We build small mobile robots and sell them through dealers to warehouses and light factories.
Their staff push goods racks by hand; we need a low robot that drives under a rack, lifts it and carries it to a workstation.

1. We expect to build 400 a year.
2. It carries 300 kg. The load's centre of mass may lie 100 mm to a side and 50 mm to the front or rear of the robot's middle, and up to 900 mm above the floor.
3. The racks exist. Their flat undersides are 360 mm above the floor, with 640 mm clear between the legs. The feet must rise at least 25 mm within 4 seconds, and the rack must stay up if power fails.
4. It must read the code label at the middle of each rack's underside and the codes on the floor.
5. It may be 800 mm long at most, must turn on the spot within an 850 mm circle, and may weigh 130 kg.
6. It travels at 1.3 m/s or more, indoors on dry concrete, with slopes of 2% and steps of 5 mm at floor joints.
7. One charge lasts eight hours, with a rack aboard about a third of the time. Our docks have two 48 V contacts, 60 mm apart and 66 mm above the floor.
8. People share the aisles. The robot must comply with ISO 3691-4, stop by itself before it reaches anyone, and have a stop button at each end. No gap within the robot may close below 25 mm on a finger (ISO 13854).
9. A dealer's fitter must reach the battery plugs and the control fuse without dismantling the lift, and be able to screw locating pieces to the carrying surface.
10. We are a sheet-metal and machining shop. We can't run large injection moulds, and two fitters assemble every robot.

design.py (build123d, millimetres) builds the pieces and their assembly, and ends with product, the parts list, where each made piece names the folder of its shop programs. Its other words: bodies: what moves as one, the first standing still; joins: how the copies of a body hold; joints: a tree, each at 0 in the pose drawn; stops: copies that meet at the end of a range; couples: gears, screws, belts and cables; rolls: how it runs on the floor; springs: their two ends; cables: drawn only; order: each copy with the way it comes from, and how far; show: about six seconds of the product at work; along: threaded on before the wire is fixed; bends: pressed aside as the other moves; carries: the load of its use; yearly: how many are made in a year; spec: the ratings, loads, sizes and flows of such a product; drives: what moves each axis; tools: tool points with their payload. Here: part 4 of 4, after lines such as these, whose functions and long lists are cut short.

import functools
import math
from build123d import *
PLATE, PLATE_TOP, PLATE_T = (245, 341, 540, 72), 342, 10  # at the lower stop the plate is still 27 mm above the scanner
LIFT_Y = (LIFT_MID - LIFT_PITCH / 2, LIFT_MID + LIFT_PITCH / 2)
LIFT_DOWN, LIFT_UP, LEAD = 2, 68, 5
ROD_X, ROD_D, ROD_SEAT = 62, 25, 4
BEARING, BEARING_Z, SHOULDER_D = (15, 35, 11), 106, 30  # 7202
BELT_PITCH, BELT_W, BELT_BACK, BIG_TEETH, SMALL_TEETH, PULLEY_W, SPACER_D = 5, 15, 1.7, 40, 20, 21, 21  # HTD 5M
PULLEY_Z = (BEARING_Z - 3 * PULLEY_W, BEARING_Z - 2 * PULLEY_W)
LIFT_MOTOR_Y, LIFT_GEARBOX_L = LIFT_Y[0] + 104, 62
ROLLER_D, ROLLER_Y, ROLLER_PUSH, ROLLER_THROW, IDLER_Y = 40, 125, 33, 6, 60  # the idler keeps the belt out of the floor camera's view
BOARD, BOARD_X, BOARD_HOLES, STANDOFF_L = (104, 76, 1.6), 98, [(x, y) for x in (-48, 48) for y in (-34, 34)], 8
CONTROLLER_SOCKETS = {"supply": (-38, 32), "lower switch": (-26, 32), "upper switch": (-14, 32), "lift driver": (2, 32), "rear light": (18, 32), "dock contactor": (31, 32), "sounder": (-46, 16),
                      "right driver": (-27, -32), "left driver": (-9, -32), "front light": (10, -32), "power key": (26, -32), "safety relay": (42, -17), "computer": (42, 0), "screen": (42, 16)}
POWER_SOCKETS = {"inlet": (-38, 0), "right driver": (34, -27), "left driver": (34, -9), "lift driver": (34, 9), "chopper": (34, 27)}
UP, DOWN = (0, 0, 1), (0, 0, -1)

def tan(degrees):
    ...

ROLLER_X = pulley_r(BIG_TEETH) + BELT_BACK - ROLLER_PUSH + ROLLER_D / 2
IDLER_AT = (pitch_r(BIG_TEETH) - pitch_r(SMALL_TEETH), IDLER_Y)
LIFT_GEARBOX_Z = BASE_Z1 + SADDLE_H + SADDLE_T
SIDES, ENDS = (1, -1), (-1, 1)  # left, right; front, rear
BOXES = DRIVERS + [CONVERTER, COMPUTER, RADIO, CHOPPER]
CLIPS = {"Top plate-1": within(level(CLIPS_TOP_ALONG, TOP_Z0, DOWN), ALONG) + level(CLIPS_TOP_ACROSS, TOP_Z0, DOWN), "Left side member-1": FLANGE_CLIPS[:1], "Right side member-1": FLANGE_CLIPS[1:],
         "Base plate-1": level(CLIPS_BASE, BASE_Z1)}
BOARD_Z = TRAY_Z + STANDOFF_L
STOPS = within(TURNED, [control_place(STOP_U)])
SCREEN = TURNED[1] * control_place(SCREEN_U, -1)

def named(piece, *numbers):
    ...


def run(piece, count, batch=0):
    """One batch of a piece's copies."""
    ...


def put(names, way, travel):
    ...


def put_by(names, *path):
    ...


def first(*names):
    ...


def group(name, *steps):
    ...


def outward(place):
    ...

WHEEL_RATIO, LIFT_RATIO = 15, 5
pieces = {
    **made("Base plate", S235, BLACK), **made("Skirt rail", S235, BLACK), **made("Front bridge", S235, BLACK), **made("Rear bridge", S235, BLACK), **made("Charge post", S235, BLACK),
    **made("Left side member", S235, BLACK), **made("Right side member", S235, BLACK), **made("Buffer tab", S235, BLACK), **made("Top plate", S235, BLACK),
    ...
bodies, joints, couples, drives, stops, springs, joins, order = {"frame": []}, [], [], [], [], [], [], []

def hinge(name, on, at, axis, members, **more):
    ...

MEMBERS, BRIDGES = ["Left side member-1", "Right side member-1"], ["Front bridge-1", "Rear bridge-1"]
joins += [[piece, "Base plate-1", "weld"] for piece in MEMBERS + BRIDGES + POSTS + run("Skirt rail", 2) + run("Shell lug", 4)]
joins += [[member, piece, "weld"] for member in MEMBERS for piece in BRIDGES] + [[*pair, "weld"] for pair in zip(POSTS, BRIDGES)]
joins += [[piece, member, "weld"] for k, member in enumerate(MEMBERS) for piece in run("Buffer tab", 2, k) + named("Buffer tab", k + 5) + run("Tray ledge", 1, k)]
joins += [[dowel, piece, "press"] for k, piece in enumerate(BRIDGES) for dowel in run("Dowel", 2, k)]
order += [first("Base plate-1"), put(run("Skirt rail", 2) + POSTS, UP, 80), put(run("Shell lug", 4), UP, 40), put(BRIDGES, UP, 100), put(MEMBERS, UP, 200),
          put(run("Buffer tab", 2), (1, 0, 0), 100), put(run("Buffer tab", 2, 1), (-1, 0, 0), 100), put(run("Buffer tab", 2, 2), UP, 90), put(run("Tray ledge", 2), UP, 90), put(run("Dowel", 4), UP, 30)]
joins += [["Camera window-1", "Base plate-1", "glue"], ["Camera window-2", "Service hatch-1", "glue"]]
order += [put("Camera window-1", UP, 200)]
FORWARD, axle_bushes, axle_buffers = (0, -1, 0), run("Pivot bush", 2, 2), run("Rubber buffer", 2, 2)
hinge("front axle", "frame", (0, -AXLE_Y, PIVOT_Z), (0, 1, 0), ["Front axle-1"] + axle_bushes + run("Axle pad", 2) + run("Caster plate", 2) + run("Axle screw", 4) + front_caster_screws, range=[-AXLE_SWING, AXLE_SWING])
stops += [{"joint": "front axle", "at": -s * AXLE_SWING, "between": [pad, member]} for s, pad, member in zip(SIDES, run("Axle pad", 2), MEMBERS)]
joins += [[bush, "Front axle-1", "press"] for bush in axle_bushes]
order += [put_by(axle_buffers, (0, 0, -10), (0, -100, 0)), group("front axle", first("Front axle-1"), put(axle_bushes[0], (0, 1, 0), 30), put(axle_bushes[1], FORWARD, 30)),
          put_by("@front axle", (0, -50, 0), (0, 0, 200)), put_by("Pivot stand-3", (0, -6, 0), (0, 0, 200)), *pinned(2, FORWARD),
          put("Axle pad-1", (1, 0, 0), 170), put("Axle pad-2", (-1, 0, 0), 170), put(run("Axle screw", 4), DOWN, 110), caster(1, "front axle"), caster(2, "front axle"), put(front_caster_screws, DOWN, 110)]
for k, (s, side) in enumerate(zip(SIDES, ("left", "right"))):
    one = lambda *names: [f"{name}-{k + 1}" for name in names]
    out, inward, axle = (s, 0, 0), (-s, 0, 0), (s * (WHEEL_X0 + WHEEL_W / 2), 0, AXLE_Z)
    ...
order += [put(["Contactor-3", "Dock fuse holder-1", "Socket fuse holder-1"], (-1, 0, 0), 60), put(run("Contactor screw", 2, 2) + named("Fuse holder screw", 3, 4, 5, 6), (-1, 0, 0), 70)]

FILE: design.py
lift_members = ["Lifting plate-1", "Flag screw-1"] + run("Plate screw", 12) + run("Lift skirt", 2) + run("Skirt lip", 2) + run("Skirt screw", 6) + run("Buffer ring", 8)
for piece, count in (("Ball nut", 2), ("Ball nut screw", 8), ("Push tube", 2), ("Guide rod", 4), ("Stop collar", 4), ("Collar screw", 4), ("Stop sleeve", 4), ("Sleeve set screw", 4), ("Lift head", 2), ("Rod screw", 4), ("Tube screw", 8)):
    lift_members += run(piece, count)
bodies["lift"] = lift_members
joints.append({"name": "lift", "type": "slide", "on": "frame", "moves": "lift", "at": [ROD_X, LIFT_Y[0], 200], "axis": list(UP), "range": [-LIFT_DOWN, LIFT_UP]})
stops += [{"joint": "lift", "at": -LIFT_DOWN, "between": ["Buffer ring-5", "Ball bushing-1"]}, {"joint": "lift", "at": LIFT_UP, "between": ["Buffer ring-1", "Ball bushing-1"]}]
for k, end in enumerate(("front", "rear")):
    one = lambda *names: [f"{name}-{k + 1}" for name in names]
    pulleys, spacers = ([1, 3], [1]) if end == "front" else ([2], [2, 3])
    inner, outer = run("Screw bearing inner ring", 2, k), run("Screw bearing outer ring", 2, k)
    hinge(f"{end} screw", "frame", (0, LIFT_Y[k], BEARING_Z + BEARING[2]), UP, one("Ball screw", "Pulley washer", "Pulley nut") + inner + named("Screw pulley", *pulleys) + named("Key", *pulleys) + named("Pulley spacer", *spacers))
    # The nut never leaves its screw: the tube goes on from the top, cover and bearings from the journal's end.
    steps = [group(f"{end} spindle", first(*one("Ball screw", "Ball nut")), put(one("Push tube"), UP, 120), put(run("Ball nut screw", 4, k), DOWN, 150), put(one("Bearing cover"), DOWN, 120),
                   *(put([a, b], DOWN, 110) for a, b in zip(inner[::-1], outer[::-1]))),
             first(*one("Lift block")), put(f"@{end} spindle", UP, 130), put(run("Bearing cover screw", 4, k), DOWN, 110), put(run("Ball bushing", 2, k), UP, 150), put(run("Bushing screw", 8, k), UP, 170)]
    for n in (2 * k + 1, 2 * k + 2):
        steps += [group(f"rod {n}", first(f"Stop collar-{n}"), put(f"Buffer ring-{n}", UP, 10), put(f"Guide rod-{n}", UP, 20), put(f"Collar screw-{n}", DOWN, 30)), put(f"@rod {n}", DOWN, 280),
                  group(f"sleeve {n}", first(f"Stop sleeve-{n}"), put(f"Buffer ring-{n + 4}", DOWN, 160)), put(f"@sleeve {n}", UP, 170), put(f"Sleeve set screw-{n}", (0, 1, 0), 30)]
        joins += [[f"Buffer ring-{n}", f"Stop collar-{n}", "glue"], [f"Buffer ring-{n + 4}", f"Stop sleeve-{n}", "glue"]]
    steps += [put(name, DOWN, 90) for name in named("Pulley spacer", *spacers)] + [put(named("Key", *pulleys), (1, 0, 0), 20)]
    if end == "rear":
        steps += [put("Flag screw-1", (0, -1, 0), 20), put("Switch plate-1", (0, -1, 0), 20), put(run("Switch plate screw", 2), (0, -1, 0), 20), put(run("Limit switch", 2), (0, -1, 0), 20), put(run("Limit switch nut", 2), (0, -1, 0), 40)]
    order += [group(f"{end} module", *steps), put(f"@{end} module", UP, 200), put(run("Block screw", 4, k), UP, 190)]
    joins += [[ring, *one("Ball screw"), "press"] for ring in inner] + [[f"Hole plug-{k + 1}", "Base plate-1", "snap"]]
LIFT_FIXED = ["Lift gearbox-1", "Lift motor stator-1", "Lift brake-1", "Lift encoder-1"]
hinge("motor pulley", "frame", (0, LIFT_MOTOR_Y, LIFT_GEARBOX_Z + 10), UP, ["Lift gearbox output-1", "Motor pulley-1", "Key-4", "Motor pulley washer-1", "Motor pulley screw-1"])
hinge("lift rotor", "frame", (0, LIFT_MOTOR_Y, LIFT_GEARBOX_Z + LIFT_GEARBOX_L + 6), UP, ["Lift motor rotor-1"])
hinge("tension roller", "frame", (ROLLER_X, ROLLER_Y, PULLEY_Z[0] + PULLEY_W / 2), UP, ["Tension roller-1"])
hinge("idler", "frame", (*IDLER_AT, PULLEY_Z[0] + PULLEY_W / 2), UP, ["Idler-1"])
couples += [{"follows": "front screw", "drive": "lift", "ratio": -360 / LEAD, "between": ["Ball screw-1", "Ball nut-1"], "unit": True},
            {"follows": "rear screw", "drive": "front screw", "between": ["Screw pulley-2", "Screw pulley-1"], "belt": "Long belt-1"},
            {"follows": "motor pulley", "drive": "front screw", "between": ["Motor pulley-1", "Screw pulley-3"], "belt": "Short belt-1"},
            {"follows": "lift rotor", "drive": "motor pulley", "ratio": LIFT_RATIO, "between": ["Lift motor rotor-1", "Lift gearbox output-1"], "unit": True},
            {"follows": "tension roller", "drive": "front screw", "between": ["Tension roller-1", "Screw pulley-1"], "belt": "Long belt-1", "crossed": True},
            {"follows": "idler", "drive": "front screw", "between": ["Idler-1", "Screw pulley-1"], "belt": "Long belt-1"}]
# 0.64 N m through 10:1 and a 5 mm lead gives 6 kN; the driver holds the peak to twice that.
drives.append({"joint": "lift", "by": ["Lift motor stator-1", "Lift motor rotor-1"], "rated": 6000, "peak": 12000, "speed": 25, "brake": True})
# Each belt is looped under the ends of the screws while it is slack, the upper one first, and the pulleys slide up into it. The roller takes up the long one's slack.
order += [{"put": ["Short belt-1"], "in_place": "threaded"}, put("Screw pulley-3", DOWN, 90),
          group("lift motor", first("Motor saddle-1"), put(LIFT_FIXED + ["Lift gearbox output-1", "Lift motor rotor-1"], UP, 50), put(run("Lift gearbox screw", 4), DOWN, 70), put("Key-4", (-1, 0, 0), 15), put("Motor pulley-1", DOWN, 60),
                put("Motor pulley washer-1", DOWN, 40), put("Motor pulley screw-1", DOWN, 50)),
          put("@lift motor", UP, 300), put(run("Saddle washer", 4), UP, 30), put(run("Saddle screw", 4), UP, 30),
          put(["Idler stud-1", "Idler-1"], UP, 200), put("Idler screw-1", UP, 40), {"put": ["Long belt-1"], "in_place": "threaded"},
          put(run("Screw pulley", 2), DOWN, 90), put(run("Pulley washer", 2), DOWN, 40), put(run("Pulley nut", 2), DOWN, 40),
          put(["Tension roller eccentric-1", "Tension roller-1"], (1, 0, 0), 60), put("Roller screw-1", UP, 40), put(run("Hole plug", 2), DOWN, 20)]

joins += [[standoff, "Electronics tray-1", "press"] for standoff in run("Standoff", 8)]  # self-clinching: the sheet flows into a groove under their heads
joins += [[nut, "Well cover-1", "press"] for nut in run("Clinch nut", 4)]
ON_RAIL = ["Rail end clamp-1", "Speed monitor-1", "Safety relay-1", "Rail end clamp-2"]
joins += [[unit, "DIN rail-1", "snap"] for unit in ON_RAIL]
joins += [[antenna, "Top plate-1", "glue"] for antenna in run("Antenna", 2)] + [["Strap pad-1", "Battery strap-1", "glue"]]
joins += [[grommet, member, "snap"] for k, member in enumerate(MEMBERS) for grommet in run("Grommet", 2, k)]
clips = {}
for host, places in CLIPS.items():
    done = sum(map(len, clips.values()))
    clips[host] = named("Cable clip", *range(done + 1, done + len(places) + 1))
    joins += [[clip, host, "glue"] for clip in clips[host]]
order += [put(clips[host], outward(CLIPS[host][0]), 20) for host in MEMBERS + ["Base plate-1"]]
order += [put("Battery cradle-1", UP, 300), put(run("Cradle screw", 4), UP, 60)]
for k, (unit, place) in enumerate(zip(run("Servo driver", 3) + ["Converter-1", "Navigation computer-1", "Radio-1", "Brake chopper-1"], BOXES)):
    order += [put(unit, outward(place), 10), put(run("Unit screw", 2, k), outward(place), 50)]
order += [group("tray", first("Electronics tray-1"), put(run("Standoff", 8), DOWN, 20), put("Code camera-1", UP, 20), put(run("Camera screw", 2), UP, 70), put("Code camera-2", DOWN, 20), put(run("Camera screw", 2, 1), DOWN, 70),
                put("Fuse holder-1", UP, 70), put(run("Fuse holder screw", 2), UP, 70)),
          put("@tray", UP, 200), put(run("Tray screw", 4), UP, 80), put(["Controller board-1", "Power board-1"], UP, 100), put(run("Board screw", 8), UP, 100),
          put(run("Grommet", 2), (1, 0, 0), 20), put(run("Grommet", 2, 1), (-1, 0, 0), 20),
          *(put_by(guard, (0, 0, 14), (s * 70, 0, 0)) for s, guard in zip(SIDES, run("Mudguard", 2))), put(run("Mudguard screw", 4), UP, 160),
          put_by("DIN rail-1", (0, 0, 15), (-100, 0, 0)), put(run("DIN rail screw", 2), UP, 200), *(put_by(unit, (0, 0, 20), (-100, 0, 0)) for unit in ON_RAIL),
          group("sensor", first("Sensor bracket-1"), put("Obstacle sensor-1", (0, -1, 0), 20), put(run("Sensor screw", 2), (0, 1, 0), 30)), put("@sensor", (0, -1, 0), 80), put(run("Sensor screw", 2, 1), UP, 130),
          put(run("Contactor", 2) + ["Precharge resistor-1"], (-1, 0, 0), 100),
          put(run("Contactor screw", 4) + run("Resistor screw", 2), (-1, 0, 0), 100), put("Sounder-1", (0, 1, 0), 60), put(run("Sounder screw", 2), UP, 60),
          group("charge block", first("Charge block-1"), put(run("Charge contact", 2) + ["Charging socket-1"], (0, 1, 0), 50), put(run("Cable terminal", 2) + ["Charging socket nut-1"], FORWARD, 25),
                put(run("Terminal washer", 2), FORWARD, 25), put(run("Terminal screw", 2), FORWARD, 30)),
          put("@charge block", (0, 1, 0), 50), put(run("Charge block screw", 2), (0, 1, 0), 40),
          group("top", first("Top plate-1"), put(["Laser scanner-1"] + run("Antenna", 2), UP, 30), put(run("Scanner screw", 4) + clips["Top plate-1"], DOWN, 20)), put("@top", UP, 150), put(run("Top plate screw", 8), UP, 30),
          put(run("Lift head", 2), UP, 30), put(run("Rod screw", 4) + run("Tube screw", 8), UP, 40),
          put("Battery-1", UP, 280), group("strap", first("Battery strap-1"), put("Strap pad-1", DOWN, 50)), put("@strap", UP, 120), put(run("Strap screw", 2), UP, 60),
          group("well cover", first("Well cover-1"), put(run("Clinch nut", 4), DOWN, 70)), put("@well cover", UP, 120), put(run("Well cover screw", 4), UP, 70),
          group("hatch", first("Service hatch-1"), put("Camera window-2", DOWN, 20)), put("@hatch", UP, 80), put(run("Hatch screw", 4), UP, 60)]
for k, s in enumerate(SIDES):
    order += [group(f"wheel {k + 1}", first(f"Wheel hub-{k + 1}"), {"put": [f"Tread-{k + 1}"], "in_place": "poured"}), put(f"@wheel {k + 1}", (s, 0, 0), 60), put(run("Wheel screw", 6, k), (s, 0, 0), 30),
              put(f"Wheel cap-{k + 1}", (s, 0, 0), 20), put(run("Cap screw", 6, k), (s, 0, 0), 30)]

# Fascias and trims are bonded with methacrylate adhesive, the bumpers and skirt lips with cyanoacrylate. Lenses, windows, strips, clips and antennas are not glued but taped
for k, (e, end) in enumerate(zip(ENDS, ("Front", "Rear"))):
    one = lambda *names: [f"{name}-{k + 1}" for name in names]
    out, inward, panel = (0, e, 0), (0, -e, 0), f"{end} fascia-1"
    trims = [f"Arch trim left-{k + 1}", f"Arch trim right-{2 - k}"]
    normal = outward(STOPS[k])
    steps = [first(*one("Shell")), put(trims[0], (-e, 0, 0), 20), put(trims[1], (e, 0, 0), 20), put(panel, out, 100), put(one("Lens"), inward, 60), put(one("Light strip"), inward, 60),
             put(one("Stop button gasket", "Selector gasket"), normal, 30), put(one("Stop button", "Selector"), normal, 70), put(one("Stop button nut", "Selector nut"), [-v for v in normal], 50)]
    if e > 0:
        normal = outward(SCREEN)
        steps += [put(["Screen-1", "Selector gasket-3"], normal, 50), put("Release key switch-1", normal, 70), put("Selector nut-3", [-v for v in normal], 50)]
    joins += [[piece, *one("Shell"), "glue"] for piece in trims + [panel]] + [[*one("Lens"), panel, "glue"], [*one("Light strip", "Lens"), "glue"], [f"{end} bumper-1", *one("Skirt rail"), "glue"], [f"{end} contact strip-1", *one("Skirt rail"), "glue"]]
    order += [put(f"{end} contact strip-1", out, 110), put(f"{end} bumper-1", out, 190), group(f"{end} shell", *steps), put(f"@{end} shell", out, 380), put(run("Shell screw", 4, k), UP, 20),
              put(f"{end} deck-1", UP, 130) if e < 0 else put_by("Rear deck-1", (0, 0, 6), (0, 360, 0)), put(run("Deck screw", 4, k), UP, 50)]
joins += [["Screen-1", "Rear fascia-1", "snap"]] + [[*pair, "glue"] for pair in zip(run("Skirt lip", 2), run("Lift skirt", 2))]
order += [group("plate", first("Lifting plate-1"), put(run("Lift skirt", 2), DOWN, 20), put(run("Skirt screw", 6), DOWN, 80), put("Skirt lip-1", (1, 0, 0), 80), put("Skirt lip-2", (-1, 0, 0), 80)),
          put("@plate", UP, 90), put(run("Plate screw", 12), UP, 30)]


# ======== Harness
def lead(d, *corners, starts_on="frame"):
    """A cable from socket to socket, which rounds its corners with a radius of four diameters.
    One that starts on a rocker swings with it as far as its first bend; the bends after it take up the movement of 9 mm."""
    corners = [Vector(c) for c in corners]
    ways = [(b - a).normalized() for a, b in zip(corners, corners[1:])]
    points = [(corners[0], ways[0])]
    for at, before, after in zip(corners[1:], ways, ways[1:]):
        reach = 4 * d * tan(before.get_angle(after) / 2)
        points += [p for p in ((at - before * reach, before), (at + after * reach, after)) if (p[0] - points[-1][0]).length > 1]
    points.append((corners[-1], ways[-1]))
    through = [[starts_on if k < 2 else "frame", [round(v, 2) for v in at], [round(v, 3) for v in way]] for k, (at, way) in enumerate(points)]
    return {"d": d, "finish": "black rubber", "through": through}


def controller(name):
    x, y = CONTROLLER_SOCKETS[name]
    return x + BOARD_X, y, BOARD_Z + BOARD[2]


def power(name, pin=0):
    x, y = POWER_SOCKETS[name]
    return x - BOARD_X, y + pin, BOARD_Z + BOARD[2]

# Rails
#   The power key closes the battery's key input; with it open, the BMS shuts every rail off. The key's second contact tells the controller board to shut down first.
#   48 V, 23 A rated and 58 A for a second: battery (BMS, 40 A fuse) > contactor 2 > contactor 1 > power board, in 6 mm2 single cores; from there 2 x 2.5 mm2 to each driver and the chopper, behind 15, 15, 7.5 and 15 A.
#   Precharge, 2.2 A: contactor 2 > a contact of the safety relay > 22 ohm > the load side of contactor 1, which closes 0.3 s later. In a stop this path is open too.
#   The chopper switches 2.2 ohm in above 57 V (1.5 kW), and so takes the 460 J and 490 W of a laden stop when the battery is full.
#   48 V, 2 A: battery > 60 mm of 2 x 2.5 mm2 > 5 A fuse, under the service hatch > converter.
#   48 V, 20 A: charge contacts > contactor 3 > 25 A fuse > the battery's charging inlet. The controller board closes contactor 3 only while the robot stands in its dock, and reads its mirror contact,
#   so the bare contacts are dead at all other times, a cable charge too.  48 V, 10 A: touch-proof charging socket > 10 A fuse > the same inlet; a charger's voltage there wakes a flat battery.
#   24 V, 3 A of 6 A: converter > controller board (5 A fuse), which feeds all that follows.  3.3 V, 0.1 A: its own regulator.
# Drives
#   Left and right wheel motor (10 A, 30 A peak) and lift motor (5 A, 10 A peak): servo drivers 1, 2 and 3, by "motor and brake", which also carries the driver's 24 V 0.3 A brake output.
#   Each encoder: its driver's feedback socket, by "encoder"; the wheel drivers pass the signals on to the speed monitor. Each driver: 24 V for its logic and CAN from the controller board, by "bus";
#   quick stop, STO A, STO B and the 24 V of its brake from the safety relay, by "STO". A brake has no other feed.
# Stop circuit
#   Inputs of the safety relay: both stop buttons and the release key switch (two channels each), both bumper strips, the field outputs of scanner and obstacle sensor, the mirror contacts of contactors 1 and 2,
#   the reset selector and the lift's lower switch. Its speed monitor holds the robot to 1.5 m/s forward and 0.3 m/s in reverse. Safe outputs: STO A; STO B; the brakes' 24 V; contactor 2; the precharge; contactor 1.
#   Every stop is a controlled one (SS1). The relay opens the quick-stop inputs, and the motors brake at 1.4 m/s2 with the lift down, and at 0.8 m/s2 with it up, when the casters carry most of the weight (0.7 m/s2 in reverse).
#   The lift's lower switch chooses the ramp, both the one that the controller sets in the drivers and the one that the speed monitor watches. With 0.1 s of lag the robot stands within 0.95 m empty and 1.6 m laden.
#   Only at standstill does the relay drop STO and the brakes' 24 V, so the brakes just hold; each is tried against its motor once a shift. If the speed leaves the ramp it drops them at once, and they stop it within the same field.
#   When a field has been clear for 2 s the robot goes on by itself. A button or bumper also drops the contactors, and needs the reset. A contactor that has welded bars the restart.
#   The relay switches the fields of both sensors, over four cores of their leads, by the measured speed: up to 1.5, 0.8 and 0.3 m/s. With the lift down they are 1.4, 0.5 and 0.2 m long and as wide as the body,
#   and pass between a rack's legs; with it up they are 2.0, 0.7 and 0.2 m long and as wide as the rack. In reverse they are muted, so the robot can back away, and the rear bumper guards it.
#   The release key switch only asks the relay. At standstill, with STO off, that feeds the brakes, and the wheel drivers open theirs, so that the robot can be pushed.
#   A button, a bumper, 0.5 m/s or channels that disagree close them again.
# Sensors and signals
#   Laser scanner, rack camera, floor camera and radio: Ethernet with 24 V, from the computer. Antennas: the radio. Battery data: the computer. Computer, safety relay and screen: 24 V and CAN from the controller board.
#   The obstacle sensor looks out under the scanner's plane, at 168 mm. It takes its 24 V from the safety relay's terminals, and gives its range data to the computer.
#   Limit switches and power key: 24 V inputs of the controller board. Light strips, sounder and the coil of contactor 3: its low-side outputs. There is no fan.
# Each lead to a half shell has a service loop of 200 mm, so that the shell can be drawn off far enough to reach its plugs.
# The long runs lie in clips. Plugs, and the ties between the clips, are left out
cables = [
    # Traction supply and charging
    lead(6, (-84, 34, 202), (-84, -18, 202), (-132, -18, 182), (-186, -18, 182), (-192, -84, 167), (-192, -124, 164), (-222, -160, 164), (-222, -207, 163)),  # battery plus to contactor 2
    lead(6, (-222, -216, 141), (-222, -254, 141)),  # contactor 2 to contactor 1
    lead(6, (-222, -258, 167), (-222, -264, 202), (-124, -264, 202), (-124, -104, 202), (-124, -84, 182), (-100, -60, 182), (-100, -32, 210), (-136, 4, 210), power("inlet", 4)),  # contactor 1 to the power board
    lead(3, (-224, -208, 143), (-224, -180, 152), (-224, -180, 135)),  # precharge, to the safety relay
    lead(3, (-200, -180, 135), (-200, -180, 186), (-177, -170, 186), (-177, -155, 186)),  # precharge, to the resistor
    lead(3, (-177, -105, 186), (-177, -88, 186), (-222, -88, 192), (-222, -226, 192), (-222, -255, 166)),  # precharge, load side
    lead(6, (-72, 34, 202), (-72, -20, 202), (-72, -52, 170), (-108, -52, 170), (-136, -52, 198), (-136, -4, 198), power("inlet", -4)),  # battery minus to the power board
    lead(6, power("left driver"), (-64, -9, 198), (-24, -48, 198), (96, -48, 86), (148, -100, 86), (148, -100, 117)),  # supply of the left driver
    lead(6, power("right driver"), (-64, -27, 198), (-64, -100, 198), (-64, -100, 86), (-148, -100, 86), (-148, -100, 117)),  # supply of the right driver
    lead(6, power("lift driver"), (-64, 9, 198), (-116, 16, 198), (-148, 47, 166), (-148, 47, 86), (-148, 100, 86), (-148, 100, 117)),  # supply of the lift driver
    lead(6, power("chopper"), (-64, 27, 184), (-190, 19, 184), (-190, 47, 183)),  # brake chopper
    lead(6, (30, 335, 88), (30, 335, 148), (104, 290, 152), (104, 222, 152), (112, 204, 152)),  # dock plus to contactor 3
    lead(6, (112, 204, 174), (112, 240, 174), (141, 250, 169)),  # contactor 3 to the dock fuse
    lead(6, (141, 250, 141), (115, 250, 134), (118, 150, 116), (126, 60, 164), (126, 8, 164), (94, 8, 202), (94, 34, 202)),  # dock fuse to the battery
    lead(6, (-30, 335, 88), (-30, 335, 148), (-104, 290, 148), (-104, 198, 148), (118, 190, 108), (118, 150, 108), (126, 60, 157), (126, 8, 157), (86, 8, 202), (86, 34, 202)),  # dock minus
    lead(5, (0, 316, 66), (0, 294, 66), (52, 294, 60), (58, 312, 84), (58, 312, 169), (110, 272, 169), (141, 272, 169)),  # charging socket to its fuse
    lead(5, (141, 272, 141), (107, 272, 141), (119, 150, 130), (126, 60, 184), (126, 0, 184), (78, 0, 202), (78, 34, 202)),  # socket fuse to the battery
    # Motors, brakes and encoders
    lead(6, (108, -11, 118), (108, -64, 118), (148, -64, 78), (148, -100, 78), (148, -120, 98), (148, -120, 117), starts_on="left rocker"),  # left motor and brake
    lead(6, (-108, -11, 118), (-108, -64, 118), (-148, -64, 78), (-148, -100, 78), (-148, -120, 98), (-148, -120, 117), starts_on="right rocker"),  # right motor and brake
    lead(4, (48, -8, 114), (48, -56, 114), (68, -56, 94), (148, -136, 94), (148, -136, 117), starts_on="left rocker"),  # left encoder
    lead(4, (-48, -8, 114), (-48, -56, 114), (-68, -56, 94), (-148, -136, 94), (-148, -136, 117), starts_on="right rocker"),  # right encoder
    lead(6, (0, -60, 185), (0, -60, 134), (-100, 40, 134), (-100, 40, 78), (-148, 40, 78), (-148, 120, 78), (-148, 120, 117)),  # lift motor and brake
    lead(4, (-8, -64, 254), (-32, -64, 254), (-32, -64, 158), (-32, -40, 134), (-124, 52, 134), (-124, 52, 94), (-124, 112, 94), (-148, 136, 94), (-148, 136, 117)),  # lift encoder
    # 24 V and CAN bus
    lead(6, (-46, 34, 202), (-36, 10, 202), (-35, 13, 167)),  # battery to the fuse
    lead(4, (-35, -15, 167), (-35, -15, 192), (-35, -47, 192), (128, -47, 192), (128, 16, 192), (152, 46, 166), (152, 46, 98), (152, 80, 98), (152, 80, 123)),  # fuse to the converter
    lead(3, (82, -298, 126), (82, -298, 148), (78, -272, 170), (-22, -272, 170), (-22, -272, 194), (120, -272, 194), (120, -248, 206), (120, -4, 206), (120, 16, 186), (64, 16, 186), (48, 16, 202), (48, 34, 202)),  # power key to the battery
    lead(3, (190, -268, 182), (190, -286, 182), (150, -286, 202), (128, -264, 202), (128, 16, 202), (60, 16, 202), (60, 34, 202)),  # battery data
    lead(4, (152, 140, 123), (152, 140, 98), (128, 116, 98), (128, 32, 182), (60, 32, 182), controller("supply")),  # 24 V to the controller board
    lead(4, controller("left driver"), (89, -32, 182), (108, -52, 182), (148, -52, 142), (148, -52, 94), (148, -84, 94), (148, -84, 117)),  # bus of the left driver
    lead(4, controller("right driver"), (71, -32, 182), (-44, -32, 182), (-60, -48, 182), (-148, -48, 94), (-148, -84, 94), (-148, -84, 117)),  # bus of the right driver
    lead(4, controller("lift driver"), (100, 32, 182), (76, 8, 182), (52, 32, 182), (-124, 32, 182), (-124, 60, 154), (-124, 60, 94), (-148, 84, 94), (-148, 84, 117)),  # bus of the lift driver
    lead(4, controller("computer"), (140, 0, 185), (156, -16, 185), (194, -16, 185), (190, -80, 198), (190, -120, 182), (190, -148, 182)),  # computer
    lead(4, controller("screen"), (140, 16, 206), (120, 36, 206), (120, 300, 202), (12, 300, 202), (12, 300, 166), (112, 300, 166), (112, 300, 130)),  # screen
    # Stop circuit
    lead(5, controller("safety relay"), (140, -17, 180), (112, -44, 180), (-120, -44, 180), (-140, -24, 178), (-188, -24, 178), (-225, -60, 184), (-225, -96, 184), (-225, -96, 135)),  # supply, CAN and state of the safety relay
    lead(4, (-149, -50, 175), (-149, -28, 175), (-144, 24, 177), (-183, 24, 177), (-183, -100, 176), (-183, -100, 135)),  # right encoder, on to the speed monitor
    lead(4, (149, -50, 175), (149, -28, 175), (120, -36, 188), (-40, -36, 188), (-140, 22, 190), (-190, 24, 188), (-190, -100, 178), (-190, -100, 135)),  # left encoder, on to the speed monitor
    lead(4, (-200, -96, 135), (-200, -96, 186), (-200, -22, 186), (-149, -22, 186), (-149, -50, 193)),  # STO of the right driver
    lead(4, (-149, -170, 193), (-149, -244, 193), (149, -244, 193), (149, -170, 193)),  # STO, on to the left driver
    lead(4, (-206, -96, 135), (-206, -96, 182), (-206, 15, 182), (-149, 15, 182), (-149, 50, 193)),  # STO of the lift driver
    lead(4, (-12, -299, 206), (-12, -299, 188), (-44, -268, 188), (-150, -270, 202), (-206, -270, 202), (-206, -180, 202), (-206, -180, 135)),  # field outputs and field choice of the scanner
    lead(5, (-48, -300, 167), (-100, -300, 167), (-150, -276, 197), (-212, -276, 197), (-212, -180, 197), (-212, -180, 135)),  # field outputs and field choice of the obstacle sensor
    lead(4, (119, -294, 129), (119, -294, 152), (-20, -260, 152), (-20, -260, 186), (96, -286, 186), (96, -254, 203), (-96, -256, 203), (-120, -276, 203), (-218, -276, 203), (-218, -180, 203), (-218, -180, 135)),  # front stop button
    lead(4, (-119, 294, 129), (-119, 294, 171), (-16, 284, 171), (-16, 296, 203), (-164, 296, 203), (-213, 248, 203), (-213, -96, 203), (-213, -96, 135)),  # rear stop button
    lead(4, (73, 303, 126), (73, 303, 162), (-28, 303, 162), (-28, 304, 207), (-160, 304, 207), (-204, 250, 203), (-204, -70, 203), (-237, -96, 198), (-237, -96, 135)),  # release key switch
    lead(3, (-80, 298, 126), (-80, 298, 166), (20, 298, 166), (20, 298, 198), (-164, 298, 198), (-213, 250, 198), (-213, -70, 198), (-219, -96, 198), (-219, -96, 135)),  # reset selector
    lead(3, (84, -339, 38), (84, -322, 39), (-72, -322, 39), (-72, -316, 96), (-190, -296, 96), (-230, -246, 112), (-230, -188, 112)),  # front bumper
    lead(3, (-84, 340, 38), (-84, 324, 38), (-71, 311, 38), (-71, 311, 180), (-71, 303, 200), (-158, 303, 200), (-212, 250, 194), (-212, -66, 194), (-230, -96, 194), (-230, -96, 135)),  # rear bumper
    lead(4, (-200, -258, 130), (-200, -258, 112), (-200, -188, 112)),  # coil and mirror contact of contactor 1
    lead(4, (-208, -212, 130), (-208, -212, 112), (-208, -188, 112)),  # coil and mirror contact of contactor 2
    # Sensors, lamps and controls
    lead(4, (190, -148, 166), (190, -70, 166), (190, -20, 181), (148, -20, 181), (120, 0, 186), (72, 0, 186), (48, 0, 162), (29, 0, 162)),  # rack camera
    lead(4, (190, -148, 138), (196, -110, 138), (196, -70, 178), (196, -24, 178), (60, -24, 178), (0, -54, 154), (0, -54, 118), (0, -29, 118)),  # floor camera
    lead(4, (12, -299, 206), (12, -299, 188), (150, -292, 188), (190, -288, 166), (190, -268, 166)),  # scanner
    lead(4, (48, -300, 167), (150, -300, 167), (190, -292, 138), (190, -268, 138)),  # range data of the obstacle sensor
    lead(4, (190, -148, 122), (190, -124, 122), (204, -100, 150), (204, -60, 187), (204, 4, 187), (182, 26, 187), (182, 47, 187)),  # radio
    lead(3, (182, 163, 187), (180, 272, 187), (180, 272, 216)),  # left antenna
    lead(3, (182, 163, 155), (182, 182, 155), (186, 182, 200), (186, 264, 200), (150, 300, 206), (-140, 300, 206), (-180, 272, 194), (-180, 272, 216)),  # right antenna
    lead(3, controller("lower switch"), (72, 32, 178), (96, 32, 178), (120, 56, 178), (120, 56, 202), (120, 160, 202), (120, 180, 182), (2, 180, 182)),  # lower limit switch
    lead(3, controller("upper switch"), (84, 32, 178), (84, 8, 178), (124, 8, 178), (124, 32, 202), (124, 180, 202), (20, 180, 202), (20, 180, 258), (2, 180, 258)),  # upper limit switch
    lead(3, controller("front light"), (108, -32, 186), (128, -32, 206), (128, -248, 206), (140, -282, 162), (40, -282, 162), (40, -282, 188), (140, -282, 188), (140, -320, 184)),  # front light strip
    lead(3, controller("rear light"), (116, 32, 174), (116, 48, 192), (116, 280, 192), (40, 280, 192), (40, 306, 184), (140, 296, 184), (140, 320, 184)),  # rear light strip
    lead(3, controller("power key"), (124, -32, 178), (124, -56, 202), (124, -270, 202), (-20, -270, 202), (-20, -270, 166), (74, -276, 166), (78, -303, 146), (78, -303, 125)),  # second contact of the power key
    lead(4, controller("dock contactor"), (129, 32, 174), (124, 48, 200), (124, 160, 200), (134, 196, 200), (134, 198, 185)),  # coil and mirror contact of contactor 3
    lead(3, controller("sounder"), (52, 16, 186), (68, 32, 186), (140, 32, 186), (140, 52, 206), (128, 64, 206), (128, 284, 206), (128, 304, 186), (4, 310, 186), (4, 316, 118)),  # sounder
]

PAYLOAD, OFF_CENTRE = 300, (100, 50)  # the rack's centre of mass may lie so far to a side, and to the front or rear, up to 900 mm above the floor
product = {
    "name": "Latent lifting mobile robot",
    "yearly": 400,
    "pieces": pieces, "bodies": bodies, "joins": joins, "joints": joints, "stops": stops, "springs": springs, "couples": couples, "drives": drives, "cables": cables, "order": order,
    "bends": [[buffer, "Front axle-1"] for buffer in axle_buffers],
    "rolls": {"along": [0, -1, 0], "wheels": [["left wheel", "Tread-1"], ["right wheel", "Tread-2"]] + [[f"caster wheel {n}", f"Caster wheel-{n}"] for n in (1, 2, 3, 4)]},
    "tools": [{"on": "Lifting plate-1", "at": [0, 0, PLATE_TOP], "payload_kg": PAYLOAD}],
    "carries": [{"on": ["Lifting plate-1"], "newtons": round(PAYLOAD * 9.81)}],
    "show": [{"move": {"roll": 400}, "seconds": 1.2}, {"move": {"lift": LIFT_UP}, "seconds": 2.8}, {"move": {"roll": 0}, "seconds": 1.2}, {"move": {"lift": 0}, "seconds": 2.8}],
    "spec": {"size": [540, 725, PLATE_TOP], "grams": 100000, "volts": 48, "run_hours": 8,
             "loads": [{"on": "Lifting plate-1", "newtons": round(PAYLOAD * 9.81), "way": list(DOWN), "at": [*OFF_CENTRE, PLATE_TOP]}]},
}
